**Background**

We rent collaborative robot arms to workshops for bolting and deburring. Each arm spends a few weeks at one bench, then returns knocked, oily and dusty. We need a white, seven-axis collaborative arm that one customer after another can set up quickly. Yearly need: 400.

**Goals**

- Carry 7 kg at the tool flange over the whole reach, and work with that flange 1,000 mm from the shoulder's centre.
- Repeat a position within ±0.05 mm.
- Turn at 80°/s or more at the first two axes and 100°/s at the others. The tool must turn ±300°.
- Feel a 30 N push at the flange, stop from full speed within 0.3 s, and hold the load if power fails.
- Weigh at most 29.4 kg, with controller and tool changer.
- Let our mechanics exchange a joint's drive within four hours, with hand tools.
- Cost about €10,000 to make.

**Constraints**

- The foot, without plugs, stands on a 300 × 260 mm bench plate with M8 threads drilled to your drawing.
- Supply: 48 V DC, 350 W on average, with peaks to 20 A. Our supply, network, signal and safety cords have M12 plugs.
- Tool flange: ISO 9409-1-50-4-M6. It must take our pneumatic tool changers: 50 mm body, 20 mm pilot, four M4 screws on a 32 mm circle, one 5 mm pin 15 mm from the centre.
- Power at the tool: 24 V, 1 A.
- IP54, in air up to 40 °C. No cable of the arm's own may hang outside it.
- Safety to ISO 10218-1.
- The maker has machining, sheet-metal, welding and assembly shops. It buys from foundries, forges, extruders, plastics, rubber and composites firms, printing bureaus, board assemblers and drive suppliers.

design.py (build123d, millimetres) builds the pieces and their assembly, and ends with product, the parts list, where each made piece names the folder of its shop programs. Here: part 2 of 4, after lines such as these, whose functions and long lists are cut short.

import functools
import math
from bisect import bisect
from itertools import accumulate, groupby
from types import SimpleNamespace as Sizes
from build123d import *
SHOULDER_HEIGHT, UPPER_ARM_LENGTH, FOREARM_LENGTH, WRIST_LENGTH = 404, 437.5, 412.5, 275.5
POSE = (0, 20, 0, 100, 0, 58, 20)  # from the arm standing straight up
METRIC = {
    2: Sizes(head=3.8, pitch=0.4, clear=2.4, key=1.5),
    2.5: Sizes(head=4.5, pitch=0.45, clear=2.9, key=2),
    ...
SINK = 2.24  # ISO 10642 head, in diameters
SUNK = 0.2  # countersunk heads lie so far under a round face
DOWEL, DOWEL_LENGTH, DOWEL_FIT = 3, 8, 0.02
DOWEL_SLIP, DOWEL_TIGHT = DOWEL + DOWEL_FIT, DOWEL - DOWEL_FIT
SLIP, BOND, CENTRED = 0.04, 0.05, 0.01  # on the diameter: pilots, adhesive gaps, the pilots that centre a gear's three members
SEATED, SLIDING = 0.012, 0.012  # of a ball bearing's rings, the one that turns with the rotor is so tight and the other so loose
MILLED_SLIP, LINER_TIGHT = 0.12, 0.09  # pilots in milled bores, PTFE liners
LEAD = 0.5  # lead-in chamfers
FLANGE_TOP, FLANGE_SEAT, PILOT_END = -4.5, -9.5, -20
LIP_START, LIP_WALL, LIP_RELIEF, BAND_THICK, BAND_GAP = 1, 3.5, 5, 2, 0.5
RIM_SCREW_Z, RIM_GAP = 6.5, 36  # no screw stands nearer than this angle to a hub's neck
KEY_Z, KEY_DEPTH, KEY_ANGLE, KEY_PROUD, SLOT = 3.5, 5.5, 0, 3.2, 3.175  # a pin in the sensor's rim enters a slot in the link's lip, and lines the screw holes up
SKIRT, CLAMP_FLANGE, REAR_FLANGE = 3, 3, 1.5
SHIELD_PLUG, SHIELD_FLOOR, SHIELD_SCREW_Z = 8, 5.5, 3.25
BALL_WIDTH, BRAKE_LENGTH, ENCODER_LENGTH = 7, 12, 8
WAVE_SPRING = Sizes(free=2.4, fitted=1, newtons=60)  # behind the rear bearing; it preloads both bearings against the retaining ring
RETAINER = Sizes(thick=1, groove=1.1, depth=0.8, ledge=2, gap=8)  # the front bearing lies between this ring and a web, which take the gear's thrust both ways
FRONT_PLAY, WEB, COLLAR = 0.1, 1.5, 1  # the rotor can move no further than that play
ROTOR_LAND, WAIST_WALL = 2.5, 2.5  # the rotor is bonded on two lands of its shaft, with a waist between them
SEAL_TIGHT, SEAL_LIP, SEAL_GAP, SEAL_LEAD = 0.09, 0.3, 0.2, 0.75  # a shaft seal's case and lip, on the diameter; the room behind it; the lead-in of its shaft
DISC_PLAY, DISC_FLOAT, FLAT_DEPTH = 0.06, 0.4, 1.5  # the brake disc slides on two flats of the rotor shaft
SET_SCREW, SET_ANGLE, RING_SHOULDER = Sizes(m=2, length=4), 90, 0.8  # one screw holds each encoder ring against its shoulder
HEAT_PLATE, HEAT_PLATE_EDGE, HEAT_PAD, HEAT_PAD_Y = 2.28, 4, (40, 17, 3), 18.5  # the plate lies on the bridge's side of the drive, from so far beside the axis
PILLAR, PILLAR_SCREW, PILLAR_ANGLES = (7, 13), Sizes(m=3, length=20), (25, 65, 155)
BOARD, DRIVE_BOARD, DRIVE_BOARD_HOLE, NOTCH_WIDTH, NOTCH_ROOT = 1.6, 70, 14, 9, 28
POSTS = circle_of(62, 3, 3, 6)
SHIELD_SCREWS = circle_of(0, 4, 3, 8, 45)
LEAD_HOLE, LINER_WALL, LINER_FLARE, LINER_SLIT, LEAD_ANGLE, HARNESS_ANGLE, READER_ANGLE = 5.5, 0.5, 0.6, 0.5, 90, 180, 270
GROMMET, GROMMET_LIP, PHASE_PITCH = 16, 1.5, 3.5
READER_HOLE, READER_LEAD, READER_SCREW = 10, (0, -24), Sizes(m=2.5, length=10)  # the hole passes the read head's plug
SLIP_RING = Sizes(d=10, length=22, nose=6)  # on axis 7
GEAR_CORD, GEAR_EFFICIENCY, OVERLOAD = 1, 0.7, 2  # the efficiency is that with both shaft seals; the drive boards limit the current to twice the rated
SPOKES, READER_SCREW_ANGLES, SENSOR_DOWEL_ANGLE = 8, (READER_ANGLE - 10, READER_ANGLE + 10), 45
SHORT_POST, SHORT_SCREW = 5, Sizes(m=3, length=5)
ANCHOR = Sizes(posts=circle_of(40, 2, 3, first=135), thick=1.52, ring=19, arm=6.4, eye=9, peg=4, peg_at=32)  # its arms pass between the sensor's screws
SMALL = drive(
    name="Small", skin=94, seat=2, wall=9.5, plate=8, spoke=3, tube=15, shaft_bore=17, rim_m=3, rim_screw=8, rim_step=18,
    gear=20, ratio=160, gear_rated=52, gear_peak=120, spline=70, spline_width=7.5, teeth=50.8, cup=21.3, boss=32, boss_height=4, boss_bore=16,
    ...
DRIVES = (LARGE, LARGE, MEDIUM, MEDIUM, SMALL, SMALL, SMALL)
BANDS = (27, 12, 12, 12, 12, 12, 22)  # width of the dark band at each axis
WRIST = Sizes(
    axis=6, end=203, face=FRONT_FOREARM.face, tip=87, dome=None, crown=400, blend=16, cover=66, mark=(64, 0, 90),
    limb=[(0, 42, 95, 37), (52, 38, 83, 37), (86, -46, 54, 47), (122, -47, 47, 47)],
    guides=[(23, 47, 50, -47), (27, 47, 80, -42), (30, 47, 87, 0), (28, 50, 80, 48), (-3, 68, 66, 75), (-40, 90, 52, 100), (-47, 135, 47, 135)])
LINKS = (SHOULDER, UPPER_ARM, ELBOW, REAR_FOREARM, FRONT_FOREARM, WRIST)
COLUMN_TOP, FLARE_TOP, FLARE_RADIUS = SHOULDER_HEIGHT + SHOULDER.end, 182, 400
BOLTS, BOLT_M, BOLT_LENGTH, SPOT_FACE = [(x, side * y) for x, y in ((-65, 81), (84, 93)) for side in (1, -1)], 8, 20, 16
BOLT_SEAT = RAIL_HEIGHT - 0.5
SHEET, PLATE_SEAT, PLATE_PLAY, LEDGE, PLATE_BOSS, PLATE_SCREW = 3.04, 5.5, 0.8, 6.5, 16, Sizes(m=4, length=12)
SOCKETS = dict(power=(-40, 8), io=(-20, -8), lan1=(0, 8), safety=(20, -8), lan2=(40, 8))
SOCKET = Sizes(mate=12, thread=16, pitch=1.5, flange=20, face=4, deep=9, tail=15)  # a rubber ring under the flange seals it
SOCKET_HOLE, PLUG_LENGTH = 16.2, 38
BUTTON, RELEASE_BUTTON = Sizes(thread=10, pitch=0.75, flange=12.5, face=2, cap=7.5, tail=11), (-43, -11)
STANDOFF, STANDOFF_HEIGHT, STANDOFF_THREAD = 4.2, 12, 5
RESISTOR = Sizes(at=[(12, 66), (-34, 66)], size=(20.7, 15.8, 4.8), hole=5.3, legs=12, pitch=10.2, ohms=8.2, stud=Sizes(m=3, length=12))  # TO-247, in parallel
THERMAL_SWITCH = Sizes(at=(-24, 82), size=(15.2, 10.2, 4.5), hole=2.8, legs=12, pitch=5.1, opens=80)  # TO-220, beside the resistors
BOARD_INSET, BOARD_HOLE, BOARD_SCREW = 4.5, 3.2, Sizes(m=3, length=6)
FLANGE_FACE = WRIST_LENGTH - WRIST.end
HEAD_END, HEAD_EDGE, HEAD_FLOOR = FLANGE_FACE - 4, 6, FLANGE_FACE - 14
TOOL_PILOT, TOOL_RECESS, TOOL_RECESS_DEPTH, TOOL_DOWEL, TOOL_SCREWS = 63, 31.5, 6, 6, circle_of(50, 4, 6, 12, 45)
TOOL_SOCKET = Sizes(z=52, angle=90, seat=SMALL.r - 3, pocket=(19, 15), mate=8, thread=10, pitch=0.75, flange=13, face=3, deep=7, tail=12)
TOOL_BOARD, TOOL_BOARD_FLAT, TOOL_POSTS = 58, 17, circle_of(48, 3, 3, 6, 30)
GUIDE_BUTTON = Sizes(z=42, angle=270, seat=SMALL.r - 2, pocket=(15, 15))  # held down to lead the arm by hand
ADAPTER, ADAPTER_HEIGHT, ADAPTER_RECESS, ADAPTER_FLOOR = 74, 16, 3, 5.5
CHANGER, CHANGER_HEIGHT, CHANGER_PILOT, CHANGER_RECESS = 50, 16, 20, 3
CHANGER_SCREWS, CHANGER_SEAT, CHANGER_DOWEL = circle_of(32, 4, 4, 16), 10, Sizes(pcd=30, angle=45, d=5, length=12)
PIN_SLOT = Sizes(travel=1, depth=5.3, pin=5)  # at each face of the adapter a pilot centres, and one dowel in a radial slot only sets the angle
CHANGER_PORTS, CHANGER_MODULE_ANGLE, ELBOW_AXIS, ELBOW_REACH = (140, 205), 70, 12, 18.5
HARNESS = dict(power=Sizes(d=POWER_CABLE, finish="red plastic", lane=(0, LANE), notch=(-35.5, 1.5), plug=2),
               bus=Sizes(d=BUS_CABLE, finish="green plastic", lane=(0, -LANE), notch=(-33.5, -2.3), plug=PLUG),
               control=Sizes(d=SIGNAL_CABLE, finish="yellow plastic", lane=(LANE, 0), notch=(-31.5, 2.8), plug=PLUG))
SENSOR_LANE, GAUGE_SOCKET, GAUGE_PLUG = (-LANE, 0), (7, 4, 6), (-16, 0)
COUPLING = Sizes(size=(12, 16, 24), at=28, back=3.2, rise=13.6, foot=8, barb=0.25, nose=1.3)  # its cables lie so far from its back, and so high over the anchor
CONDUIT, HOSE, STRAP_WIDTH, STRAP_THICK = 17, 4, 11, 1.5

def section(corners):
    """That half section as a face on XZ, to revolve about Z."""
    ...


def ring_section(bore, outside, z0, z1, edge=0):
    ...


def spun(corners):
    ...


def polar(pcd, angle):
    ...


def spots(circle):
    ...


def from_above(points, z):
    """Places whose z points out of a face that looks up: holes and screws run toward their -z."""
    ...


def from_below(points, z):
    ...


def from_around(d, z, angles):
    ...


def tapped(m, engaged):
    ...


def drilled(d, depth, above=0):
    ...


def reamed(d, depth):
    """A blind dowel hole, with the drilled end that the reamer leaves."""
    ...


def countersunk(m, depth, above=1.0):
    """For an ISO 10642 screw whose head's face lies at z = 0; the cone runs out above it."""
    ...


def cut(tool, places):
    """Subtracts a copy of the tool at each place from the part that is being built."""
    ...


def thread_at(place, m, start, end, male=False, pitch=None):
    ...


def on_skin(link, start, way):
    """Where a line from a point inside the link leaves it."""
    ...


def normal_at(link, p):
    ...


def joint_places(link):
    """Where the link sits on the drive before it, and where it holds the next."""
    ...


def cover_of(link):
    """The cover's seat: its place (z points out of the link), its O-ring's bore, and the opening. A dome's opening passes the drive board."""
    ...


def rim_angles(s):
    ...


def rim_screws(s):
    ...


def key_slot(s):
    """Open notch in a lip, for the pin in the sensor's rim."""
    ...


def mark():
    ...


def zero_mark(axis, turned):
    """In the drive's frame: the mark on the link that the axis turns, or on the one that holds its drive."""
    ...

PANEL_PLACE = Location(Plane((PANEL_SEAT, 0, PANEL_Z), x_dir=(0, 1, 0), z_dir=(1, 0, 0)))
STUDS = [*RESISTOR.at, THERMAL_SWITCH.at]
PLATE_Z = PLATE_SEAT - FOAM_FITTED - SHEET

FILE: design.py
# ---------------------------------------------------------------- a drive's turned pieces; each list runs round the half section


def gear_housing_corners(s):
    top, end = s.seat + 2.5, s.spline_top - SKIRT
    body = [(s.pilot - MILLED_SLIP, s.pilot_end), (s.body, s.pilot_end - 1), (s.body, end, LEAD)] if s.pilot_end > end else [(s.pilot - MILLED_SLIP, end, LEAD)]
    return [(s.cup_room, s.seat), (s.register, s.seat), (s.register, top, 0.3), (s.roller, top, 0.3), (s.roller, FLANGE_TOP), (s.flange, FLANGE_TOP, LEAD),
            (s.flange, FLANGE_SEAT, LEAD), (s.pilot - MILLED_SLIP, FLANGE_SEAT), *body, (s.spline, end, LEAD), (s.spline, s.spline_top), (s.cup_room, s.spline_top, LEAD)]


def make_gear_housing(s):
    """Between output bearing and circular spline; its flange holds the drive in the link."""
    with BuildPart() as housing:
        revolve(section(gear_housing_corners(s)), Axis.Z)
        cut(drilled(METRIC[s.gear_screws.m].clear, s.seat - s.spline_top), from_above(spots(s.gear_screws), s.seat))
        cut(drilled(METRIC[s.flange_screws.m].clear, FLANGE_TOP - FLANGE_SEAT), from_above(spots(s.flange_screws), FLANGE_TOP))
        cut(drilled(DOWEL_SLIP, FLANGE_TOP - FLANGE_SEAT), from_above([polar(s.flange_screws.pcd, s.flange_dowel_angle)], FLANGE_TOP))
    return housing.part


def stator_support_corners(s):
    top, end, ball, room, web = s.spline_end + SKIRT, s.shield_top - SHIELD_PLUG, s.front_ball[1] + SLIDING, s.winding_room, s.front_ball[1] - 2 * RETAINER.ledge
    step = [(s.body, s.wall_end), (s.can, s.wall_end - (s.body - s.can) / 2)] if s.body > s.can + 1 else []
    return [(ball, s.seal_top, LEAD), (s.cup_room, s.seal_top), (s.cup_room, s.spline_end), (s.spline, s.spline_end), (s.spline, top, LEAD), (s.body, top, LEAD), *step,
            (s.can, end, LEAD), (s.stator + BOND, end, LEAD), (s.stator + BOND, s.stack_top), (room, s.stack_top), (room, s.web_end), (web, s.web_end), (web, s.web_top), (ball, s.web_top)]


def retainer_groove(s):
    """Its diameter, and where it starts and ends."""
    top = s.ball_top + RETAINER.thick
    return s.front_ball[1] + 2 * RETAINER.depth, top - RETAINER.groove, top


def gear_screw_seat(s):
    return s.roller_top - s.gear_screws.m - 0.4


def gear_engaged(s):
    return s.gear_screws.length - (gear_screw_seat(s) - s.spline_end)


def shield_screws(s):
    return from_around(s.can - 2 * SUNK, s.shield_top - SHIELD_SCREW_Z, SHIELD_SCREWS.angles)


def make_stator_support(s):
    """Its wall shuts the gear's grease off from the motor. Front bearing, retaining ring and seal go in from the gear's side; their boss reaches in under the windings."""
    with BuildPart() as support:
        revolve(section(stator_support_corners(s)), Axis.Z)
        revolve(ring_section(s.air, s.winding_room, s.web_end, s.wall_end), Axis.Z, mode=Mode.SUBTRACT)
        revolve(ring_section(0, *retainer_groove(s)), Axis.Z, mode=Mode.SUBTRACT)
        cut(tapped(s.gear_screws.m, gear_engaged(s)), from_above(spots(s.gear_screws), s.spline_end))
        cut(countersunk(SHIELD_SCREWS.m, 4), shield_screws(s))
    return support.part


def rear_shield_corners(s):
    ball, plug_end, ball_end = s.rear_ball[1] + SLIDING, s.shield_top - SHIELD_PLUG, s.rear_ball_top - BALL_WIDTH - WAVE_SPRING.fitted
    return [(ball - 4, ball_end), (ball, ball_end), (ball, s.boss_top, LEAD), (s.rear_boss, s.boss_top, 0.2), (s.rear_boss, s.floor_top), (s.air, s.floor_top, LEAD), (s.air, s.shield_top),
            (s.stator + BOND - SLIP, s.shield_top, LEAD), (s.stator + BOND - SLIP, plug_end), (s.can, plug_end), (s.can, s.shield_end, 0.3),
            (s.brake + 0.1, s.shield_end, LEAD), (s.brake + 0.1, s.brake_top), (ball - 4, s.brake_top)]


def shield_holes(s):
    return from_around(s.stator + BOND - SLIP, s.shield_top - SHIELD_SCREW_Z, SHIELD_SCREWS.angles)


def shield_engaged(s):
    return SHIELD_SCREWS.length + SUNK - (s.can - s.stator) / 2


def pillar_spots(s):
    return [polar(s.pillar_circle, a) for a in PILLAR_ANGLES]


def make_rear_shield(s):
    """Carries the rear bearing, the brake and the heat plate. The motor's leads slide into their hole from the rim, with their plug on."""
    thick = s.shield_top - s.shield_end
    with BuildPart() as shield:
        revolve(section(rear_shield_corners(s)), Axis.Z)
        cut(drilled(s.brake_screws.m, SHIELD_FLOOR), from_above(spots(s.brake_screws), s.floor_top))
        cut(drilled(LEAD_HOLE, thick), from_above([polar(s.lead_circle, LEAD_ANGLE)], s.shield_top))
        with Locations(Rot(0, 0, LEAD_ANGLE) * Pos(s.lead_circle / 2, 0, s.shield_end)):
            Box(s.can - s.lead_circle, SLOT, thick, align=(Align.MIN, Align.CENTER, Align.MIN), mode=Mode.SUBTRACT)
        cut(drilled(PILLAR_SCREW.m, thick), from_above(pillar_spots(s), s.shield_top))
        cut(tapped(SHIELD_SCREWS.m, shield_engaged(s)), shield_holes(s))
        if not s.posts_on_brake:
            cut(drilled(POSTS.m, thick), from_above(spots(POSTS), s.shield_top))
    return shield.part


def rotor_shaft_corners(s):
    front, rear, collar = s.front_ball[0] + SEATED, s.rear_ball[0] + SEATED, s.stack_top
    ball_end, rotor_end = s.ball_top - BALL_WIDTH, s.rear_ball_top + COLLAR
    seal, seal_end = s.tube_seal[1], s.shaft_top - s.tube_seal[2]
    return [(s.shaft_bore, seal_end), (seal, seal_end), (seal, s.shaft_top, 0.3), (front, s.shaft_top, LEAD), (front, ball_end), (front + 3, ball_end),
            (front + 3, collar + COLLAR), (s.rotor + 2, collar + COLLAR, 0.3), (s.rotor + 2, collar),
            (s.rotor - BOND, collar), (s.rotor - BOND, rotor_end, LEAD), (rear + 3, rotor_end), (rear + 3, s.rear_ball_top), (rear, s.rear_ball_top), (rear, s.disc_start, 0.2),
            (s.brake_seat, s.disc_start), (s.brake_seat, s.brake_end - 0.5, 0.2), (s.ring_seat - SLIP, s.brake_end - 0.5), (s.ring_seat - SLIP, s.shaft_end, 0.3), (s.shaft_bore, s.shaft_end, 0.3)]


def shaft_waist(s):
    """Its diameter, and where it starts and ends."""
    return s.shaft_bore + 2 * WAIST_WALL, s.rear_ball_top + COLLAR + ROTOR_LAND, s.stack_top - ROTOR_LAND


def wave_engaged(s):
    return s.wave_screws.length - (s.spline_top - s.shaft_top)


def make_rotor_shaft(s):
    (waist, start, end), seat = shaft_waist(s), s.rotor - BOND
    with BuildPart() as shaft:
        revolve(section(rotor_shaft_corners(s)), Axis.Z)
        revolve(section([(waist, start), (seat + LEAD, start), (seat + LEAD, end + 1.5 * LEAD), (seat - 2 * LEAD, end), (waist, end)]), Axis.Z, mode=Mode.SUBTRACT)
        cut(tapped(s.wave_screws.m, wave_engaged(s)), from_above(spots(s.wave_screws), s.shaft_top))
        with Locations((0, 0, s.shaft_end)), PolarLocations(s.flats / 2, 2, SET_ANGLE):
            Box(2 * FLAT_DEPTH, s.brake_seat, s.disc_start - s.shaft_end, align=(Align.MIN, Align.CENTER, Align.MIN), mode=Mode.SUBTRACT)
    return shaft.part


def output_tube_corners(s, stock=0):
    """With stock, before the land for its bearing and its seal is ground."""
    pilot_top, clamp_end, land = s.cup_face + 4, s.clamp_top - CLAMP_FLANGE, s.tube - SLIDING + 2 * stock
    return [(s.bore, pilot_top, 0.3), (s.boss_bore - CENTRED, pilot_top, 0.3), (s.boss_bore - CENTRED, s.clamp_top), (s.clamp, s.clamp_top, 0.3), (s.clamp, clamp_end, 0.3), (land, clamp_end),
            (land, s.land_end), (s.tube - 0.2, s.land_end - 1), (s.tube - 0.2, s.joint_ring_top), (s.tube_seat - SLIP, s.joint_ring_top), (s.tube_seat - SLIP, s.tube_end, 0.2), (s.bore, s.tube_end, 0.3)]


def make_output_tube(s):
    """Clamps the flexspline, shields the cables from the rotor and turns the joint encoder. Its land is hardened and plunge-ground for the seal's lip."""
    with BuildPart() as tube:
        revolve(section(output_tube_corners(s)), Axis.Z)
        cut(drilled(METRIC[s.cup_screws.m].clear, CLAMP_FLANGE), from_above(spots(s.cup_screws), s.clamp_top))
    return tube.part


def torque_sensor_corners(s):
    return [(s.sensor_bore, s.sensor_top, LEAD), (s.rim - MILLED_SLIP, s.sensor_top, LEAD), (s.rim - MILLED_SLIP, BAND_GAP, 0.3), (s.rim_bore, BAND_GAP, 0.3), (s.rim_bore, s.plate_under),
            (s.nose, s.plate_under, 0.3), (s.nose, s.nose_top), (s.sensor_bore, s.nose_top)]


def sensor_windows(s):
    """Arc slots between the spokes: their middle radius, width, and the angle between their end centres."""
    radius, width = (s.hub + s.rim_bore - 1) / 4, (s.rim_bore - 1 - s.hub) / 2
    return radius, width, 360 / SPOKES - 2 * math.degrees(math.asin((width + s.spoke) / 2 / radius))


def sensor_rim_holes(s):
    return from_around(s.rim - MILLED_SLIP, RIM_SCREW_Z, rim_angles(s))


def key_hole(s):
    return from_around(s.rim - MILLED_SLIP, KEY_Z, [KEY_ANGLE])[0]


def make_torque_sensor(s):
    """Hub, spokes and a rim that carries the next link. The spokes stand on edge: they give to torque, and are stiff against the arm's tilting moment."""
    radius, width, sweep = sensor_windows(s)
    with BuildPart() as sensor:
        revolve(section(torque_sensor_corners(s)), Axis.Z)
        with BuildSketch(Plane.XY.offset(s.sensor_top)):
            for k in range(SPOKES):
                SlotArc(Edge.make_circle(radius, start_angle=(k + 0.5) * 360 / SPOKES - sweep / 2, end_angle=(k + 0.5) * 360 / SPOKES + sweep / 2), width)
        extrude(amount=-s.plate, mode=Mode.SUBTRACT)
        cut(drilled(METRIC[s.sensor_screws.m].clear, s.plate), from_above(spots(s.sensor_screws), s.sensor_top))
        cut(drilled(DOWEL_SLIP, s.plate), from_above([polar(s.sensor_screws.pcd, SENSOR_DOWEL_ANGLE)], s.sensor_top))
        cut(drilled(ANCHOR.posts.m, s.plate), from_above(spots(ANCHOR.posts), s.sensor_top))
        cut(drilled(s.rim_m, (s.rim - s.rim_bore) / 2 + 0.5), sensor_rim_holes(s))
        cut(drilled(DOWEL_TIGHT, (s.rim - s.rim_bore) / 2 + 0.5), [key_hole(s)])
    return sensor.part


def anchor_outline():
    """A ring for the grommet, an arm to each post, and a tongue for a hub's coupling."""
    with BuildSketch(mode=Mode.PRIVATE) as plan:
        Circle(ANCHOR.ring / 2)
        SlotCenterToCenter(ANCHOR.posts.pcd, ANCHOR.arm, rotation=ANCHOR.posts.angles[0])
        Rectangle(ANCHOR.peg_at, ANCHOR.arm, align=(Align.MIN, Align.CENTER))
        with Locations((ANCHOR.peg_at, 0)):
            Circle(ANCHOR.eye / 2)
        fillet([v for v in plan.vertices() if abs(math.hypot(v.X, v.Y) - ANCHOR.ring / 2) < 0.01], 0.5)
        Circle(DRIVE_BOARD_HOLE / 2, mode=Mode.SUBTRACT)
        with Locations((ANCHOR.peg_at, 0)):
            Circle(ANCHOR.peg / 2, mode=Mode.SUBTRACT)
        with Locations(spots(ANCHOR.posts)):
            Circle(BOARD_HOLE / 2, mode=Mode.SUBTRACT)
    return plan.sketch.face()


@functools.cache
def make_anchor():
    """Holds the cables on the joint's turning side. It stands on the sensor's hub, so their twist reaches neither a plug nor the gauges' spokes."""
    with BuildPart() as anchor:
        extrude(anchor_outline(), ANCHOR.thick, dir=(0, 0, 1))
    return anchor.part


def heat_plate_outline(s):
    """Half a disc, with notches for the motor's leads and a board post. The one in the middle clears the grommet and the turning liner of the output tube."""
    rim = s.pillar_circle / 2 + 4.2
    with BuildSketch(mode=Mode.PRIVATE) as plan:
        Circle(rim)
        split(bisect_by=Plane.XZ.offset(-HEAT_PLATE_EDGE), keep=Keep.BOTTOM)
        Circle(max(GROMMET / 2 + 1.5, s.tube / 2 + 0.5), mode=Mode.SUBTRACT)
        for root, angle, width in ((NOTCH_ROOT, LEAD_ANGLE, NOTCH_WIDTH + 2), (POSTS.pcd / 2 - 4, POSTS.angles[1], 8)):
            with Locations(polar(2 * root + 30, angle)):
                SlotOverall(30, width, rotation=angle, mode=Mode.SUBTRACT)
        corners = [v for v in plan.vertices() if abs(math.hypot(v.X, v.Y) - rim) < 0.01 or abs(v.Y - HEAT_PLATE_EDGE) < 0.01]
        fillet(corners, 1)
    return plan.sketch.face()


def make_heat_plate(s):
    """Takes the bridge's heat through a soft pad, and leads it down three pillars into the rear shield."""
    with BuildPart() as plate:
        extrude(heat_plate_outline(s), HEAT_PLATE, dir=(0, 0, 1))
        cut(countersunk(PILLAR_SCREW.m, HEAT_PLATE), from_below(pillar_spots(s), 0))
    return plate.part


def drive_board_outline():
    """The board lies parts outward, so its y is the drive's -y. Notches pass the motor leads and the harness."""
    with BuildSketch(mode=Mode.PRIVATE) as plan:
        Circle(DRIVE_BOARD / 2)
        Circle(DRIVE_BOARD_HOLE / 2, mode=Mode.SUBTRACT)
        for angle in (-LEAD_ANGLE, -HARNESS_ANGLE):
            with Locations(polar(2 * NOTCH_ROOT + 20, angle)):
                SlotOverall(20, NOTCH_WIDTH, rotation=angle, mode=Mode.SUBTRACT)
        with Locations((READER_LEAD[0], -READER_LEAD[1])):
            Circle(READER_HOLE / 2, mode=Mode.SUBTRACT)
    return plan.sketch.face()


@functools.cache
def make_drive_board():
    with BuildPart() as bare:
        extrude(drive_board_outline(), BOARD, dir=(0, 0, 1))
        cut(drilled(BOARD_HOLE, BOARD), from_above(spots(POSTS), BOARD))
    return bare.part


# ---------------------------------------------------------------- a drive's bought units

ROLLER_TRACK = 3.5  # half the diagonal of a crossed roller


def gear_groove(s, z):
    """For an O-ring inside the gear's screw circle."""
    return ring_section(s.gear_seal - 1.4 * GEAR_CORD, s.gear_seal + 1.4 * GEAR_CORD, z, z + 0.8 * GEAR_CORD)


def make_roller_outer_ring(s):
    inner, mid = s.roller_pitch + 0.5, s.seat + s.roller_width / 2
    with BuildPart() as ring:
        revolve(section([(inner, s.seat), (s.register - CENTRED, s.seat, 0.3), (s.register - CENTRED, s.seat + 3), (s.roller, s.seat + 3), (s.roller, s.roller_top, LEAD), (inner, s.roller_top),
                         (inner, mid + ROLLER_TRACK), (inner + 2 * ROLLER_TRACK, mid), (inner, mid - ROLLER_TRACK)]), Axis.Z)
        revolve(gear_groove(s, s.seat), Axis.Z, mode=Mode.SUBTRACT)
        cut(drilled(METRIC[s.gear_screws.m].clear, s.roller_width), from_above(spots(s.gear_screws), s.roller_top))
        cut(drilled(METRIC[s.gear_screws.m].head + 0.6, 0, 8), from_above(spots(s.gear_screws), gear_screw_seat(s)))
    return ring.part


def roller_holes(s):
    """Tapped holes of the inner ring, as (places, thread, depth): for the flexspline and for the sensor."""
    cup_depth = s.cup_screws.length - CLAMP_FLANGE - s.boss_height + 2
    return [(from_below(spots(s.cup_screws), s.cup_face), s.cup_screws.m, cup_depth), (from_above(spots(s.sensor_screws), s.nose_top), s.sensor_screws.m, 9)]

def make_roller_inner_ring(s):
    """The row of crossed rollers is drawn as one ridge on this ring."""
    outer, mid = s.roller_pitch - 0.5, s.seat + s.roller_width / 2
    with BuildPart() as ring:
        revolve(section([(s.boss_bore, s.cup_face, LEAD), (s.boss, s.cup_face), (s.boss, s.seat), (outer, s.seat), (outer, mid - ROLLER_TRACK), (s.roller_pitch, mid - ROLLER_TRACK),
                         (s.roller_pitch + 2 * ROLLER_TRACK, mid), (s.roller_pitch, mid + ROLLER_TRACK), (outer, mid + ROLLER_TRACK), (outer, s.roller_top), (s.nose - SLIP, s.roller_top),
                         (s.nose - SLIP, s.nose_top, 0.3), (s.boss_bore, s.nose_top, LEAD)]), Axis.Z)
        for places, m, depth in roller_holes(s):
            cut(drilled(m, depth), places)
        cut(drilled(DOWEL - DOWEL_FIT / 2, DOWEL_LENGTH / 2), from_above([polar(s.sensor_screws.pcd, SENSOR_DOWEL_ANGLE)], s.nose_top))
    return ring.part


def make_circular_spline(s):
    """The fine teeth of the gear are drawn as smooth faces."""
    with BuildPart() as ring:
        revolve(ring_section(1.002 * s.teeth, s.spline - CENTRED, s.spline_end, s.spline_top, LEAD), Axis.Z)
        cut(drilled(METRIC[s.gear_screws.m].clear, s.spline_width), from_above(spots(s.gear_screws), s.spline_top))
        for z0 in (s.spline_end, s.spline_top - 0.8 * GEAR_CORD):
            revolve(gear_groove(s, z0), Axis.Z, mode=Mode.SUBTRACT)
    return ring.part


def make_flexspline(s):
    d, t, top = 0.993 * s.teeth, 0.012 * s.teeth, s.cup_face
    with BuildPart() as cup:
        revolve(section([(s.boss_bore, top), (s.boss, top), (s.boss, top - t / 2), (d - t, top - t / 2, 3.5 * t), (d - t, s.spline_top + t), (d, s.spline_top), (d, s.spline_end),
                         (d - 3 * t, s.spline_end), (d - 3 * t, top - 1.5 * t, 3 * t), (s.boss, top - 1.5 * t), (s.boss, s.clamp_top), (s.boss_bore, s.clamp_top)]), Axis.Z)
        cut(drilled(METRIC[s.cup_screws.m].clear, s.boss_height), from_above(spots(s.cup_screws), top))
    return cup.part


def make_wave_generator(s):
    """Hollow cam with its thin bearing; its oval of a few tenths isn't drawn. Its hard, ground hub runs in the rotor seal, and holds the front bearing's inner ring."""
    d, ball, race, (seat, width), journal, hub = 0.95 * s.teeth, 0.07 * s.teeth, 0.82 * s.teeth, s.tube_ball, s.front_ball[0], s.rotor_seal[0]
    with BuildPart() as cam:
        revolve(section([(seat - SEATED, s.spline_top, 0.3), (d, s.spline_top, LEAD), (d, s.spline_end + 0.3), (hub, s.spline_end + 0.3), (hub, s.ball_top, SEAL_LEAD), (journal + SEATED + CENTRED, s.ball_top),
                         (journal + SEATED + CENTRED, s.shaft_top), (seat - 3, s.shaft_top), (seat - 3, s.spline_top - width), (seat - SEATED, s.spline_top - width)]), Axis.Z)
        revolve(ring_section(race - 0.8 * ball, race + 0.8 * ball, s.spline_top - s.spline_width / 2, s.spline_top), Axis.Z, mode=Mode.SUBTRACT)
        with Locations((0, 0, s.spline_top - s.spline_width / 2)), PolarLocations(race / 2, 23):
            Cylinder(0.38 * ball, ball)
        cut(drilled(METRIC[s.wave_screws.m].clear, s.spline_width + 0.5), from_above(spots(s.wave_screws), s.spline_top))
    return cam.part


@functools.cache
def make_ball_ring(bore, outside, width, outer):
    """One ring of a sealed thin ball bearing."""
    split, pitch, ball = bore + 0.32 * (outside - bore), (bore + outside) / 2, 0.28 * (outside - bore)
    with BuildPart() as ring:
        if outer:
            revolve(section([(split + 0.1, 0.3), (outside - 4.2, 0.3), (outside - 4.2, 0), (outside, 0, 0.3), (outside, width, 0.3), (outside - 4.2, width), (outside - 4.2, width - 0.3), (split + 0.1, width - 0.3)]), Axis.Z)
        else:
            revolve(section([(bore, 0, 0.3), (split, 0), (split, width), (bore, width, 0.3)]), Axis.Z)
        with Locations((0, 0, width / 2)):
            Torus(pitch / 2, ball / 2 + (0 if outer else 0.05), mode=Mode.ADD if outer else Mode.SUBTRACT)
    return ring.part


def make_shaft_seal(bore, outside, width):
    """Its lip is at z = 0, toward the grease. Case and lip are drawn as moulded."""
    case, lip, mid = outside + SEAL_TIGHT, bore - SEAL_LIP, (bore + outside) / 2
    with BuildPart() as seal:
        revolve(section([(case, 0), (case, -width, 0.3), (bore + 1.2, -width), (lip, -1), (bore + 0.8, -0.3), (mid - 0.8, -0.3), (mid - 0.4, 0.8 - width), (outside - 1.6, 0.8 - width), (outside - 1.6, 0)]), Axis.Z)
    return seal.part


def slot_sizes(s):
    """Depth and width of a stator slot."""
    return (s.stator - s.air) / 2 - s.stack_rim - 0.5, round(1.5 * s.air / s.slots, 1)


def make_stator_stack(s):
    depth, width = slot_sizes(s)
    with BuildPart() as stack:
        revolve(section([(s.air, s.stack_top - s.stack), (s.stator, s.stack_top - s.stack, 0.3), (s.stator, s.stack_top, 0.3), (s.air, s.stack_top)]), Axis.Z)
        with Locations((0, 0, s.stack_top - s.stack / 2)), PolarLocations(s.air / 2, s.slots):
            Box(2 * depth, width, s.stack, mode=Mode.SUBTRACT)
    return stack.part


def make_stator_windings(s):
    tall, inner, outer, (depth, width) = (s.winding - s.stack) / 2, s.air + 2.6, s.stator - 2 * s.stack_rim, slot_sizes(s)
    with BuildPart() as windings:
        for root, tip in ((s.stack_top, s.winding_top), (s.stack_top - s.stack, s.winding_top - s.winding)):
            revolve(section([(inner, root), (outer, root), (outer, tip, 0.3 * tall), (inner, tip, 0.3 * tall)]), Axis.Z)
        with Locations((0, 0, s.stack_top - s.stack / 2)), PolarLocations(inner / 2, s.slots):
            Box(depth - 1.5, width - 0.2, s.stack, align=(Align.MIN, Align.CENTER, Align.CENTER))
    return windings.part


def make_rotor(s):
    outer = s.air - 1.2
    with BuildPart() as rotor:
        revolve(ring_section(s.rotor, outer, s.stack_top - s.stack, s.stack_top, 0.3), Axis.Z)
        with Locations((0, 0, s.stack_top - s.stack / 2)), PolarLocations(outer / 2, s.poles):
            Box(0.55 * (outer - s.rotor), 0.5, s.stack, mode=Mode.SUBTRACT)  # between the magnets
    return rotor.part


def brake_holes(s):
    reader = (from_below([polar(s.reader_circle, a) for a in READER_SCREW_ANGLES], s.brake_end), READER_SCREW.m, 5.5)
    return [reader, (from_below(spots(POSTS), s.brake_end), POSTS.m, 7)] if s.posts_on_brake else [reader]


def make_brake(s):
    """Friction plate, armature and magnet of a spring-applied brake, with the gap for its disc."""
    inner, gap = s.brake_seat + 5, s.brake_screws.pcd - 5
    with BuildPart() as body:
        revolve(section([(inner, s.brake_top), (s.brake, s.brake_top, LEAD), (s.brake, s.brake_end, LEAD), (inner, s.brake_end), (inner, s.brake_top - 3.8), (gap, s.brake_top - 3.8),
                         (gap, s.brake_top - 1.5), (inner, s.brake_top - 1.5)]), Axis.Z)
        cut(drilled(METRIC[s.brake_screws.m].clear, BRAKE_LENGTH), from_above(spots(s.brake_screws), s.brake_top))
        for places, m, depth in brake_holes(s):
            cut(drilled(m, depth), places)
    return body.part


def make_brake_disc(s):
    """It floats along the shaft, so the armature presses it against the friction plate and both faces grip."""
    hub, rim, top, end = s.brake_seat + 4, s.brake_screws.pcd - 6, s.disc_start - DISC_FLOAT, s.brake_end - 0.5 + DISC_FLOAT
    with BuildPart() as disc:
        revolve(section([(0, top), (hub, top, 0.3), (hub, s.brake_top - 1.6), (rim, s.brake_top - 1.6), (rim, s.brake_top - 3.7), (hub, s.brake_top - 3.7), (hub, end), (0, end)]), Axis.Z)
        with BuildSketch(Plane.XY.offset(end)):
            Circle((s.brake_seat + DISC_PLAY) / 2)
            Rectangle(s.flats + DISC_PLAY, hub, rotation=SET_ANGLE, mode=Mode.INTERSECT)
        extrude(amount=top - end, mode=Mode.SUBTRACT)
    return disc.part


def set_screw_places(s):
    """Heads of the set screws: the motor ring's bears on a flat of the rotor shaft, the joint ring's on the output tube."""
    return [from_around(d + 2 * SET_SCREW.length, z, [SET_ANGLE])[0] for d, z in ((s.flats, (s.brake_end - 0.5 + s.shaft_end) / 2), (s.tube_seat - SLIP, (s.joint_ring_top + s.tube_end) / 2))]


def set_screw_holes(s):
    """Their tapped holes, as (places, thread, depth)."""
    return [(from_around(outside, place.position.Z, [SET_ANGLE]), SET_SCREW.m, (outside - bore) / 2 + 0.1)
            for place, outside, bore in zip(set_screw_places(s), (s.motor_ring, s.joint_ring), (s.ring_seat, s.tube_seat))]


def make_motor_ring(s):
    """Magnetic ring of the motor encoder, on its hub. The joint encoder's ring lies inside it, in the same plane; a hole lets that ring's set screw through."""
    places, m, depth = set_screw_holes(s)[0]
    with BuildPart() as ring:
        revolve(section([(s.ring_seat, s.brake_end - 0.5, 0.1), (s.motor_ring, s.brake_end - 0.5), (s.motor_ring, s.tube_end), (s.joint_ring + 2, s.tube_end), (s.joint_ring + 2, s.shaft_end - 0.2),
                         (s.ring_seat, s.shaft_end - 0.2)]), Axis.Z)
        cut(drilled(m, depth), places)
        cut(drilled(METRIC[m].clear, 0, s.motor_ring), set_screw_places(s)[1:])
    return ring.part


def make_joint_ring(s):
    places, m, depth = set_screw_holes(s)[1]
    with BuildPart() as ring:
        revolve(ring_section(s.tube_seat, s.joint_ring, s.tube_end, s.joint_ring_top, 0.1), Axis.Z)
        cut(drilled(m, depth), places)
    return ring.part


def reader_screws(s):
    return from_below([polar(s.reader_circle, a) for a in READER_SCREW_ANGLES], s.brake_end - 6)


def make_read_head(s):
    """Curved board over both rings, on a foot."""
    under, foot, outer = s.tube_end - 0.6, s.motor_ring + 2, s.reader_circle + 7.5
    with BuildPart() as head:
        revolve(section([(s.tube + 2, under), (foot, under), (foot, s.brake_end), (outer, s.brake_end), (outer, under - 1.6), (s.tube + 2, under - 1.6)]).rotate(Axis.Z, READER_ANGLE - 19), Axis.Z, 38)
        cut(drilled(METRIC[READER_SCREW.m].clear, 6), reader_screws(s))
        cut(drilled(METRIC[READER_SCREW.m].head + 0.5, 0, 5), reader_screws(s))
    return head.part


def gauge_ring(s):
    return s.sensor_screws.pcd - METRIC[s.sensor_screws.m].head - 2


def make_gauges(s):
    """Ring with two amplifiers and the socket for their lead. Flexible leads run to every other spoke, and each opposite pair is a bridge of its own. The gauges lie half way down
    both flanks, where tilting doesn't strain them, and are too thin to draw"""
    outer = gauge_ring(s)
    with BuildPart() as gauges:
        revolve(ring_section(s.bore + 2, outer, s.sensor_top, s.sensor_top + 2), Axis.Z)
        with Locations((0, 0, s.sensor_top)), PolarLocations(outer / 2 - 1, SPOKES // 2):
            Box(sensor_windows(s)[0] + 4 - outer / 2, 2.5, 0.4, align=(Align.MIN, Align.CENTER, Align.MIN))
        with Locations((*GAUGE_PLUG, s.sensor_top)):
            Box(*GAUGE_SOCKET, align=(Align.CENTER, Align.CENTER, Align.MIN))
        cut(drilled(ANCHOR.arm + 0.6, 2), from_above(spots(ANCHOR.posts), s.sensor_top + 2))
    return gauges.part


def slip_ring_spindle(play):
    """Half section of the rotor, whose rings run inside the body; with play, of the room for it."""
    nose, rings, end = SLIP_RING.nose + 2 * play, SLIP_RING.nose + 1.5 + 2 * play, 7 - SLIP_RING.length - play
    return [(0, 3 + SLIP_RING.nose), (nose, 3 + SLIP_RING.nose, LEAD), (nose, play), (rings, play), (rings, end), (0, end)]


def make_slip_ring_body():
    """Its origin is on the drive board's inner face."""
    with BuildPart() as body:
        revolve(section([(0, 3), (SLIP_RING.d, 3, LEAD), (SLIP_RING.d, 3 - SLIP_RING.length, LEAD), (0, 3 - SLIP_RING.length)]), Axis.Z)
        revolve(section(slip_ring_spindle(0.05)), Axis.Z, mode=Mode.SUBTRACT)
    return body.part


def make_slip_ring_rotor():
    """Its own leads turn it, so that it takes no side load from the output tube."""
    with BuildPart() as rotor:
        revolve(section(slip_ring_spindle(0)), Axis.Z)
    return rotor.part


def make_coupling():
    """Keyed plug and socket in line, with crimped contacts that go into their housings once the cores are threaded. The split peg under its foot snaps into the anchor's tongue.
    Both halves are drawn as one"""
    (thick, _, length), peg, barb, under = COUPLING.size, ANCHOR.peg - 0.1, ANCHOR.peg + 2 * COUPLING.barb, -ANCHOR.thick
    sole = Location(Plane((COUPLING.rise, 0, ANCHOR.peg_at - COUPLING.at), x_dir=(0, 0, 1), z_dir=(-1, 0, 0)))
    with BuildPart() as coupling:
        with Locations((thick / 2 - COUPLING.back, 0, 0)):
            Box(*COUPLING.size)
        fillet(coupling.edges().filter_by(Axis.Z), 2)
        add(sole * spun([(0, COUPLING.rise - thick + COUPLING.back), (COUPLING.foot, COUPLING.rise - thick + COUPLING.back), (COUPLING.foot, 0), (peg, 0), (peg, under - 0.05), (barb, under - 0.3),
                         (peg - 0.4, under - COUPLING.nose), (0, under - COUPLING.nose)]))
        with Locations(sole):
            Box(1.2, COUPLING.foot, 2 * (ANCHOR.thick + COUPLING.nose), mode=Mode.SUBTRACT)
        for cable in HARNESS.values():
            cut(drilled(cable.d, length), from_above([cable.lane], length / 2))
    return coupling.part


# ---------------------------------------------------------------- tool head and tool changer

SOCKET_PLACE = from_around(2 * TOOL_SOCKET.seat, TOOL_SOCKET.z, [TOOL_SOCKET.angle])[0]
BUTTON_PLACE = from_around(2 * GUIDE_BUTTON.seat, GUIDE_BUTTON.z, [GUIDE_BUTTON.angle])[0]
ADAPTER_END = FLANGE_FACE + ADAPTER_HEIGHT
TOOL_DOWEL_SPOT, CHANGER_DOWEL_SPOT = polar(TOOL_SCREWS.pcd, 0), polar(CHANGER_DOWEL.pcd, CHANGER_DOWEL.angle)


def tool_head_corners():
    s, band, room = SMALL, BANDS[-1], SMALL.skin - 14
    return [(0, FLANGE_FACE - TOOL_RECESS_DEPTH), (TOOL_RECESS, FLANGE_FACE - TOOL_RECESS_DEPTH), (TOOL_RECESS, FLANGE_FACE, LEAD), (TOOL_PILOT - SLIP, FLANGE_FACE, LEAD), (TOOL_PILOT - SLIP, HEAD_END),
            (s.skin, HEAD_END), (s.skin, band), (s.lip, band), (s.lip, LIP_START), (s.rim, LIP_START, LEAD), (s.rim, s.sensor_top), (room, s.sensor_top), (room, HEAD_FLOOR), (0, HEAD_FLOOR)]


def make_tool_head():
    with BuildPart() as head:
        revolve(section(tool_head_corners()), Axis.Z)
        fillet(head.edges().filter_by_position(Axis.Z, HEAD_END, HEAD_END).sort_by(SortBy.LENGTH)[-1], HEAD_EDGE)
        cut(countersunk(SMALL.rim_m, LIP_WALL + 1), rim_screws(SMALL))
        cut(key_slot(SMALL), [Location()])
        cut(mark(), [zero_mark(7, True)])
        cut(tapped(TOOL_SCREWS.m, TOOL_SCREWS.length - ADAPTER_FLOOR), from_above(spots(TOOL_SCREWS), FLANGE_FACE))
        cut(reamed(TOOL_DOWEL, TOOL_DOWEL + 0.5), from_above([TOOL_DOWEL_SPOT], FLANGE_FACE))
        cut(tapped(TOOL_POSTS.m, 6), from_below(spots(TOOL_POSTS), HEAD_FLOOR))
        for place, pocket, thread in ((SOCKET_PLACE, TOOL_SOCKET.pocket, TOOL_SOCKET.thread), (BUTTON_PLACE, GUIDE_BUTTON.pocket, BUTTON.thread)):
            with BuildSketch(Plane(place)):
                RectangleRounded(*pocket[::-1], 3.5)
            extrude(amount=5, mode=Mode.SUBTRACT)
            cut(drilled(thread, 6), [place])
    return head.part


def make_tool_board():
    """It lies parts toward the sensor, so its y is the head's -y. The flat passes the socket's lead."""
    with BuildPart() as bare:
        with BuildSketch():
            Circle(TOOL_BOARD / 2)
            split(bisect_by=Plane.XZ.offset(TOOL_BOARD_FLAT), keep=Keep.BOTTOM)
            with Locations([(x, -y) for x, y in spots(TOOL_POSTS)]):
                Circle(BOARD_HOLE / 2, mode=Mode.SUBTRACT)
        extrude(amount=BOARD)
    return bare.part


def adapter_corners():
    return [(0, ADAPTER_END - CHANGER_RECESS), (CHANGER_PILOT, ADAPTER_END - CHANGER_RECESS), (CHANGER_PILOT, ADAPTER_END, LEAD), (ADAPTER, ADAPTER_END, 2), (ADAPTER, FLANGE_FACE - ADAPTER_RECESS, LEAD),
            (TOOL_PILOT, FLANGE_FACE - ADAPTER_RECESS, LEAD), (TOOL_PILOT, FLANGE_FACE), (0, FLANGE_FACE)]


def make_adapter():
    with BuildPart() as adapter:
        revolve(section(adapter_corners()), Axis.Z)
        cut(drilled(METRIC[TOOL_SCREWS.m].clear, ADAPTER_HEIGHT), from_above(spots(TOOL_SCREWS), ADAPTER_END))
        cut(drilled(METRIC[TOOL_SCREWS.m].head + 1, ADAPTER_HEIGHT - ADAPTER_FLOOR), from_above(spots(TOOL_SCREWS), ADAPTER_END))
        cut(tapped(CHANGER_SCREWS.m, CHANGER_SCREWS.length - CHANGER_SEAT), from_above(spots(CHANGER_SCREWS), ADAPTER_END))
        for spot, angle, d, z in ((TOOL_DOWEL_SPOT, 0, TOOL_DOWEL, FLANGE_FACE), (CHANGER_DOWEL_SPOT, CHANGER_DOWEL.angle, CHANGER_DOWEL.d, ADAPTER_END - PIN_SLOT.depth)):
            with BuildSketch(Plane((*spot, z))):
                SlotCenterToCenter(PIN_SLOT.travel, d + DOWEL_FIT, rotation=angle)
            extrude(amount=PIN_SLOT.depth, mode=Mode.SUBTRACT)
    return adapter.part


CHANGER_PORT_PLACES = from_around(CHANGER - 2, ADAPTER_END + CHANGER_HEIGHT / 2, CHANGER_PORTS)


def make_tool_changer():
    """Robot side of a pneumatic tool changer: body, locking boss and contact module."""
    end = ADAPTER_END + CHANGER_HEIGHT
    with BuildPart() as changer:
        revolve(section([(0, ADAPTER_END - 2.5), (CHANGER_PILOT - SLIP, ADAPTER_END - 2.5, LEAD), (CHANGER_PILOT - SLIP, ADAPTER_END), (CHANGER, ADAPTER_END), (CHANGER, end, 1),
                         (22, end), (22, end + 8, 2), (0, end + 8)]), Axis.Z)
        with Locations(from_around(CHANGER, ADAPTER_END + CHANGER_HEIGHT / 2, [CHANGER_MODULE_ANGLE])):
            Box(CHANGER_HEIGHT - 2, 26, 2 * 13)
        cut(drilled(METRIC[CHANGER_SCREWS.m].clear, CHANGER_SEAT), from_above(spots(CHANGER_SCREWS), ADAPTER_END + CHANGER_SEAT))
        cut(drilled(METRIC[CHANGER_SCREWS.m].head + 1, 0, 7), from_above(spots(CHANGER_SCREWS), ADAPTER_END + CHANGER_SEAT))
        cut(drilled(CHANGER_DOWEL.d - DOWEL_FIT, CHANGER_DOWEL.length - PIN_SLOT.pin), from_below([CHANGER_DOWEL_SPOT], ADAPTER_END))
        cut(drilled(11, 0, 3), CHANGER_PORT_PLACES)
        cut(drilled(5, 6), CHANGER_PORT_PLACES)
    return changer.part


def make_air_elbow():
    up = (Align.CENTER, Align.CENTER, Align.MIN)
    with BuildPart() as elbow:
        Cylinder(2.5, 4, align=(Align.CENTER, Align.CENTER, Align.MAX))
        extrude(Face(Wire.make_polygon([polar(9.2, 60 * k) for k in range(6)])), 4, dir=(0, 0, 1))
        with Locations((0, 0, 4)):
            Cylinder(5, ELBOW_AXIS - 4, align=up)
        with Locations(Location((-5.25, 0, ELBOW_AXIS), (0, 90, 0))):
            Cylinder(5.25, ELBOW_REACH + 5.25, align=up)
        cut(drilled(4.2, 15), [Location((ELBOW_REACH, 0, ELBOW_AXIS), (0, 90, 0))])
    return elbow.part


# ---------------------------------------------------------------- straps that hold the conduit on the arm


def strap_points(strap, z, angles):
    """The link's skin round the strap's plane, so far along it, in the strap's frame."""
    start = (strap.place * Pos(0, 0, z)).position
    ways = [(strap.place * Pos(*polar(2, a), z)).position - start for a in angles]
    return [(strap.place.inverse() * Pos(on_skin(LINKS[strap.axis - 1], tuple(start), tuple(way)))).position for way in ways]


def conduit_under(strap):
    """The conduit's centre, in the link's frame."""
    touch = (strap.place * Pos(strap_points(strap, 0, [strap.angle])[0])).position
    return touch + normal_at(LINKS[strap.axis - 1], touch) * (CONDUIT / 2 + 1)


def strap_outline(strap, z, thick):
    """A taut loop round the link and the conduit."""
    angles, frame = range(0, 360, 5), strap.place.inverse()
    centre = (frame * Pos(conduit_under(strap))).position
    heading = ((frame * Pos(conduit_under(strap) + Vector(strap.heading))).position - centre).normalized()
    centre += heading * ((z - centre.Z) / heading.Z)
    points, normals = strap_points(strap, z, angles), [Vector(*polar(2, a)) for a in angles]
    reach = [max(centre.dot(n) + CONDUIT / 2 / heading.Z + 0.2, *(p.dot(n) - 0.15 for p in points)) + thick for n in normals]
    loop = [way * min(h / way.dot(n) for h, n in zip(reach, normals) if way.dot(n) > 0.2) + Vector(0, 0, z) for way in normals]
    return Face(Wire([Edge.make_spline(loop, periodic=True, parameters=list(range(len(loop) + 1)))]))


def make_strap(strap):
    edges = (-STRAP_WIDTH / 2, STRAP_WIDTH / 2)
    with BuildPart() as loop:
        loft([strap_outline(strap, z, STRAP_THICK) for z in edges])
        loft([strap_outline(strap, z, 0) for z in edges], mode=Mode.SUBTRACT)
    return loop.part


# ---------------------------------------------------------------- standard parts


def hexagon(across, z):
    return Face(Wire.make_polygon([(*polar(across / math.cos(math.pi / 6), 60 * k), z) for k in range(6)]))


@functools.cache
def make_screw(m, length):
    """ISO 4762"""
    with BuildPart() as screw:
        revolve(section([(0, m), (METRIC[m].head, m, 0.1 * m), (METRIC[m].head, 0), (m, 0), (m, -length, 0.12 * m), (0, -length)]), Axis.Z)
        extrude(hexagon(METRIC[m].key, m), 0.55 * m, dir=(0, 0, -1), mode=Mode.SUBTRACT)
    return screw.part


@functools.cache
def make_sunk_screw(m, length):
    """ISO 10642"""
    with BuildPart() as screw:
        revolve(section([(0, 0), (SINK * m, 0), (m, (1 - SINK) * m / 2), (m, -length, 0.1 * m), (0, -length)]), Axis.Z)
        extrude(hexagon(m / 2 + 0.5, 0), 0.44 * m, dir=(0, 0, -1), mode=Mode.SUBTRACT)
    return screw.part


@functools.cache
def make_set_screw(m, length):
    """ISO 4026"""
    with BuildPart() as screw:
        revolve(section([(0, 0), (m, 0), (m, -length, 0.12 * m), (0, -length)]), Axis.Z)
        extrude(hexagon(0.45 * m, 0), 0.75 * m, dir=(0, 0, -1), mode=Mode.SUBTRACT)
    return screw.part


@functools.cache
def make_dowel(d, length):
    """ISO 2338"""
    with BuildPart() as pin:
        revolve(section([(0, 0), (d, 0, 0.1 * d), (d, length, 0.1 * d), (0, length)]), Axis.Z)
    return pin.part


def make_post(length, stud=6):
    """Male-female hexagon standoff M3."""
    with BuildPart() as post:
        extrude(hexagon(5.5, 0), length, dir=(0, 0, 1))
        revolve(section([(0, 0), (3, 0), (3, -stud, 0.3), (0, -stud)]), Axis.Z)
        cut(drilled(3, min(6, length - 1)), [Pos(0, 0, length)])
    return post.part


def make_liner(outside, length):
    """PTFE sleeve that keeps cables off a metal edge. It is slit, and curled up to go in; its flared ends keep it there when its spring has crept away."""
    mouth, bore, lip = outside + 2 * LINER_FLARE, outside - 2 * LINER_WALL, 0.7 * LINER_WALL
    end = [(outside, 0), (mouth, LINER_FLARE), (mouth - 2 * lip, LINER_FLARE + lip), (bore, 0.4 * LINER_WALL)]
    with BuildPart() as liner:
        revolve(section([*((d, length + z) for d, z in end), *((d, -z) for d, z in reversed(end))]), Axis.Z, 360 - math.degrees(2 * LINER_SLIT / outside))
    return liner.part


@functools.cache
def make_grommet(*holes):
    """In the drive board's middle and in the anchor it grips the cables, so their twist doesn't reach the plugs; on axis 7 it holds the slip ring."""
    with BuildPart() as grommet:
        revolve(section([(0, GROMMET_LIP), (GROMMET, GROMMET_LIP, 0.8), (GROMMET, 0), (DRIVE_BOARD_HOLE, 0), (DRIVE_BOARD_HOLE, -BOARD), (GROMMET, -BOARD),
                         (GROMMET, -BOARD - GROMMET_LIP, 0.8), (0, -BOARD - GROMMET_LIP)]), Axis.Z)
        for d, spot in holes:
            cut(drilled(d, BOARD + 2 * GROMMET_LIP), from_above([spot], GROMMET_LIP))
    return grommet.part


@functools.cache
def make_heat_pad():
    """Drawn at its free thickness."""
    with BuildPart() as pad:
        Box(*HEAT_PAD, align=(Align.CENTER, Align.CENTER, Align.MAX))
    return pad.part


def make_washer(bore, outside, thick):
    with BuildPart() as washer:
        revolve(ring_section(bore, outside, 0, thick), Axis.Z)
    return washer.part


def make_retaining_ring(s):
    outside = retainer_groove(s)[0]
    with BuildPart() as ring:
        revolve(ring_section(s.front_ball[1] - 2 * RETAINER.ledge, outside, 0, RETAINER.thick), Axis.Z, 360 - math.degrees(2 * RETAINER.gap / outside))
    return ring.part


def make_o_ring(bore, cord):
    with BuildPart() as ring:
        Torus((bore + cord) / 2, cord / 2)
    return ring.part


def make_standoff():
    """Self-clinching and blind, M3. The head, which is pressed into the plate, is left out"""
    with BuildPart() as standoff:
        revolve(section([(0, 0), (STANDOFF, 0), (STANDOFF, STANDOFF_HEIGHT, 0.2), (0, STANDOFF_HEIGHT)]), Axis.Z)
        cut(drilled(BOARD_SCREW.m, STANDOFF_THREAD), [Pos(0, 0, STANDOFF_HEIGHT)])
    return standoff.part


def make_stud():
    """Self-clinching. Its head, which is pressed into the plate, is left out"""
    with BuildPart() as stud:
        revolve(section([(0, 0), (RESISTOR.stud.m, 0), (RESISTOR.stud.m, RESISTOR.stud.length, 0.35), (0, RESISTOR.stud.length)]), Axis.Z)
    return stud.part


def make_lock_nut():
    """ISO 10511 M3"""
    with BuildPart() as nut:
        extrude(hexagon(5.5, 0), 2.4, dir=(0, 0, 1))
        revolve(section([(0, 2.4), (5.2, 2.4), (5.2, 4, 0.4), (0, 4)]), Axis.Z)
        Hole(RESISTOR.stud.m / 2)
    return nut.part


def make_power_package(case):
    """Brake resistor or thermal switch. Its origin is under its screw hole, and its legs point along x. A tab is drawn as thick as the body"""
    (length, _, thick), along = case.size, (Align.MIN, Align.CENTER, Align.CENTER)
    with BuildPart() as package:
        with Locations((-case.hole, 0, thick / 2)):
            Box(*case.size, align=along)
            with Locations([(length, side * case.pitch / 2) for side in (-1, 1)]):
                Box(case.legs, 1.5, 0.8, align=along)
        Hole(1.8)
    return package.part


def make_socket(s):
    """Circular panel socket for an M8 or M12 plug to IEC 61076-2: flange on z = 0, threaded tail behind. Shell, insert and contacts are drawn as one"""
    with BuildPart() as socket:
        revolve(section([(0, s.face - 0.5), (0.68 * s.mate, s.face - 0.5), (0.68 * s.mate, s.face - s.deep), (s.mate, s.face - s.deep), (s.mate, s.face), (s.flange, s.face, 0.4), (s.flange, 0), (s.thread, 0),
                         (s.thread, -s.tail, 0.5), (0, -s.tail)]), Axis.Z)
        with Locations((0, 0, s.face - 0.5)), PolarLocations(0.22 * s.mate, 4, 45):
            Cylinder(0.5, 10, mode=Mode.SUBTRACT)
    return socket.part


def make_button():
    """Sealed push button that closes only while it is held; flange on z = 0. Its cap is drawn as one with the body"""
    with BuildPart() as button:
        revolve(section([(0, BUTTON.face + 0.5), (BUTTON.cap, BUTTON.face + 0.5, 0.3), (BUTTON.cap, BUTTON.face), (BUTTON.flange, BUTTON.face, 0.4), (BUTTON.flange, 0), (BUTTON.thread, 0),
                         (BUTTON.thread, -BUTTON.tail, 0.5), (0, -BUTTON.tail)]), Axis.Z)
    return button.part


def make_plug():
    """Moulded M12 cable plug; z = 0 is the socket's face."""
    with BuildPart() as plug:
        revolve(section([(0, 0), (0.7 * SOCKET.mate, 0), (0.7 * SOCKET.mate, -7), (SOCKET.mate, -7, 0.4), (SOCKET.mate, 0), (15, 0, 0.5), (15, 11, 0.5), (13, 11), (14, 14), (13, 28),
                         (9, PLUG_LENGTH), (0, PLUG_LENGTH)]), Axis.Z)
    return plug.part


def make_socket_cap():
    """Screws into an M12 socket that is not in use; z = 0 is the socket's face."""
    with BuildPart() as cap:
        revolve(section([(0, 0), (0.7 * SOCKET.mate, 0), (0.7 * SOCKET.mate, -7), (SOCKET.mate, -7, 0.4), (SOCKET.mate, 0), (15, 0, 0.5), (15, 6, 1), (0, 6)]), Axis.Z)
    return cap.part


def make_socket_nut():
    with BuildPart() as nut:
        extrude(hexagon(19, 0), 3, dir=(0, 0, -1))
        Hole(SOCKET.thread / 2)
    return nut.part


# ---------------------------------------------------------------- where the links stand

BENCH = Pos(0, 0, BOLT_LENGTH - BOLT_SEAT)  # the bench's top: the mounting bolts go so far into it

def frames():
    out = [BENCH]
    for axis, angle in enumerate(POSE, 1):
        rise = {1: SHOULDER_HEIGHT, 3: UPPER_ARM_LENGTH, 5: FOREARM_LENGTH, 7: WRIST.end}.get(axis, 0)
        out.append(out[-1] * Pos(0, 0, rise) * (Rot(0, 0, angle) if axis % 2 else Rot(angle, 0, 0)))
    return out


FRAMES = frames()
# for each axis: the drive's frame in the link that holds it, and in the link that it turns
HELD = [BENCH * Pos(0, 0, COLUMN_TOP), *(frame * joint_places(link)[1] for frame, link in zip(FRAMES[1:], LINKS))]
TURNED = [*(frame * joint_places(link)[0] for frame, link in zip(FRAMES[1:], LINKS)), FRAMES[7]]
BODIES = ["base", *(f"link {axis}" for axis in range(1, 8))]
AXES = range(1, 8)
LINK_NAMES = ("Shoulder", "Upper arm", "Elbow", "Rear forearm", "Front forearm", "Wrist")
BAND_COPIES = ("Base band-1", "Shoulder band-1", "Elbow band-1", "Elbow band-2", "Wrist band-1", "Wrist band-2", "Flange band-1")
CARRIERS = ["Column-1", *(f"{name}-1" for name in LINK_NAMES), "Tool head-1"]
COVERS = [frame * cover_of(link).place for frame, link in zip(FRAMES[1:], LINKS)]
HEAD = FRAMES[7]
SOCKET_PLACES = {name: PANEL_PLACE * Pos(*spot, SHEET) for name, spot in SOCKETS.items()}
PLUGGED, CAPPED = ("power", "lan1", "safety"), ("io", "lan2")
RELEASE_PLACE = PANEL_PLACE * Pos(*RELEASE_BUTTON, SHEET)
ON_STUDS = [(case, BENCH * Pos(*spot, PLATE_Z + SHEET)) for case, spot in zip((RESISTOR, RESISTOR, THERMAL_SWITCH), STUDS)]
# the couplings under the hubs' covers, and the corners (x, z) of the harness in each link's neck
HUB_RUN = {link.axis: link.face + DRIVES[link.axis - 1].anchor_top + COUPLING.rise for link in LINKS if link.crown}
COUPLINGS = {axis: FRAMES[axis] * Pos(x, 0, COUPLING.at) * Rot(0, 0, 180) for axis, x in HUB_RUN.items()}
NECKS = ([(0, -150), (-72, -80), (-100, -52)], [(HUB_RUN[2], 0), (HUB_RUN[2], 65)], [(0, -115), (-54, -61), (-73, -50)], [(HUB_RUN[4], 0), (HUB_RUN[4], 52)], [(0, -115), (-48, -56)],
         [(HUB_RUN[6], 0), (HUB_RUN[6], 54)])
TOOL_BOARD_Z = HEAD_FLOOR - SHORT_POST
ELBOW_PLACES = [HEAD * place * Rot(0, 0, -90) for place in CHANGER_PORT_PLACES]

# ---------------------------------------------------------------- parts list

WHITE, STEEL, BLACK = "#f1efea paint", "steel", "blackened steel"

def made(folder, material, finish, **more):
    return {"folder": folder, "material": material, "finish": finish, **more}


def bought(name, material, finish, **more):
    return {"bought": name, "material": material, "finish": finish, **more}


def cap_screw(screw):
    return {"bought": f"ISO4762 M{screw.m}x{screw.length}"}


def sunk_screw(screw):
    return {"bought": f"ISO10642 M{screw.m}x{screw.length}"}


def post_entry(length):
    threads = [thread_at(Location(), POSTS.m, 0, 6, male=True), thread_at(Pos(0, 0, length), POSTS.m, 0, min(6, length - 1))]
    return bought(f"male-female hexagon standoff M3 x {length} + 6", "brass", "brass", threads=threads)


def socket_entry(name, s):
    threads = [thread_at(Location(), s.thread, 0, s.tail, True, s.pitch), thread_at(Location(), s.mate, -s.face, s.deep - s.face, False, 1)]
    return bought(name, "brass", "blackened steel", threads=threads)


def plug_entry(name, grams):
    return bought(name, "PA6", "black plastic", grams=grams, threads=[thread_at(Location(), SOCKET.mate, 0, 7, True, 1)])


def cover_ring(axis):
    """Bore of the O-ring under that link's cover."""
    return cover_of(LINKS[axis - 1]).ring
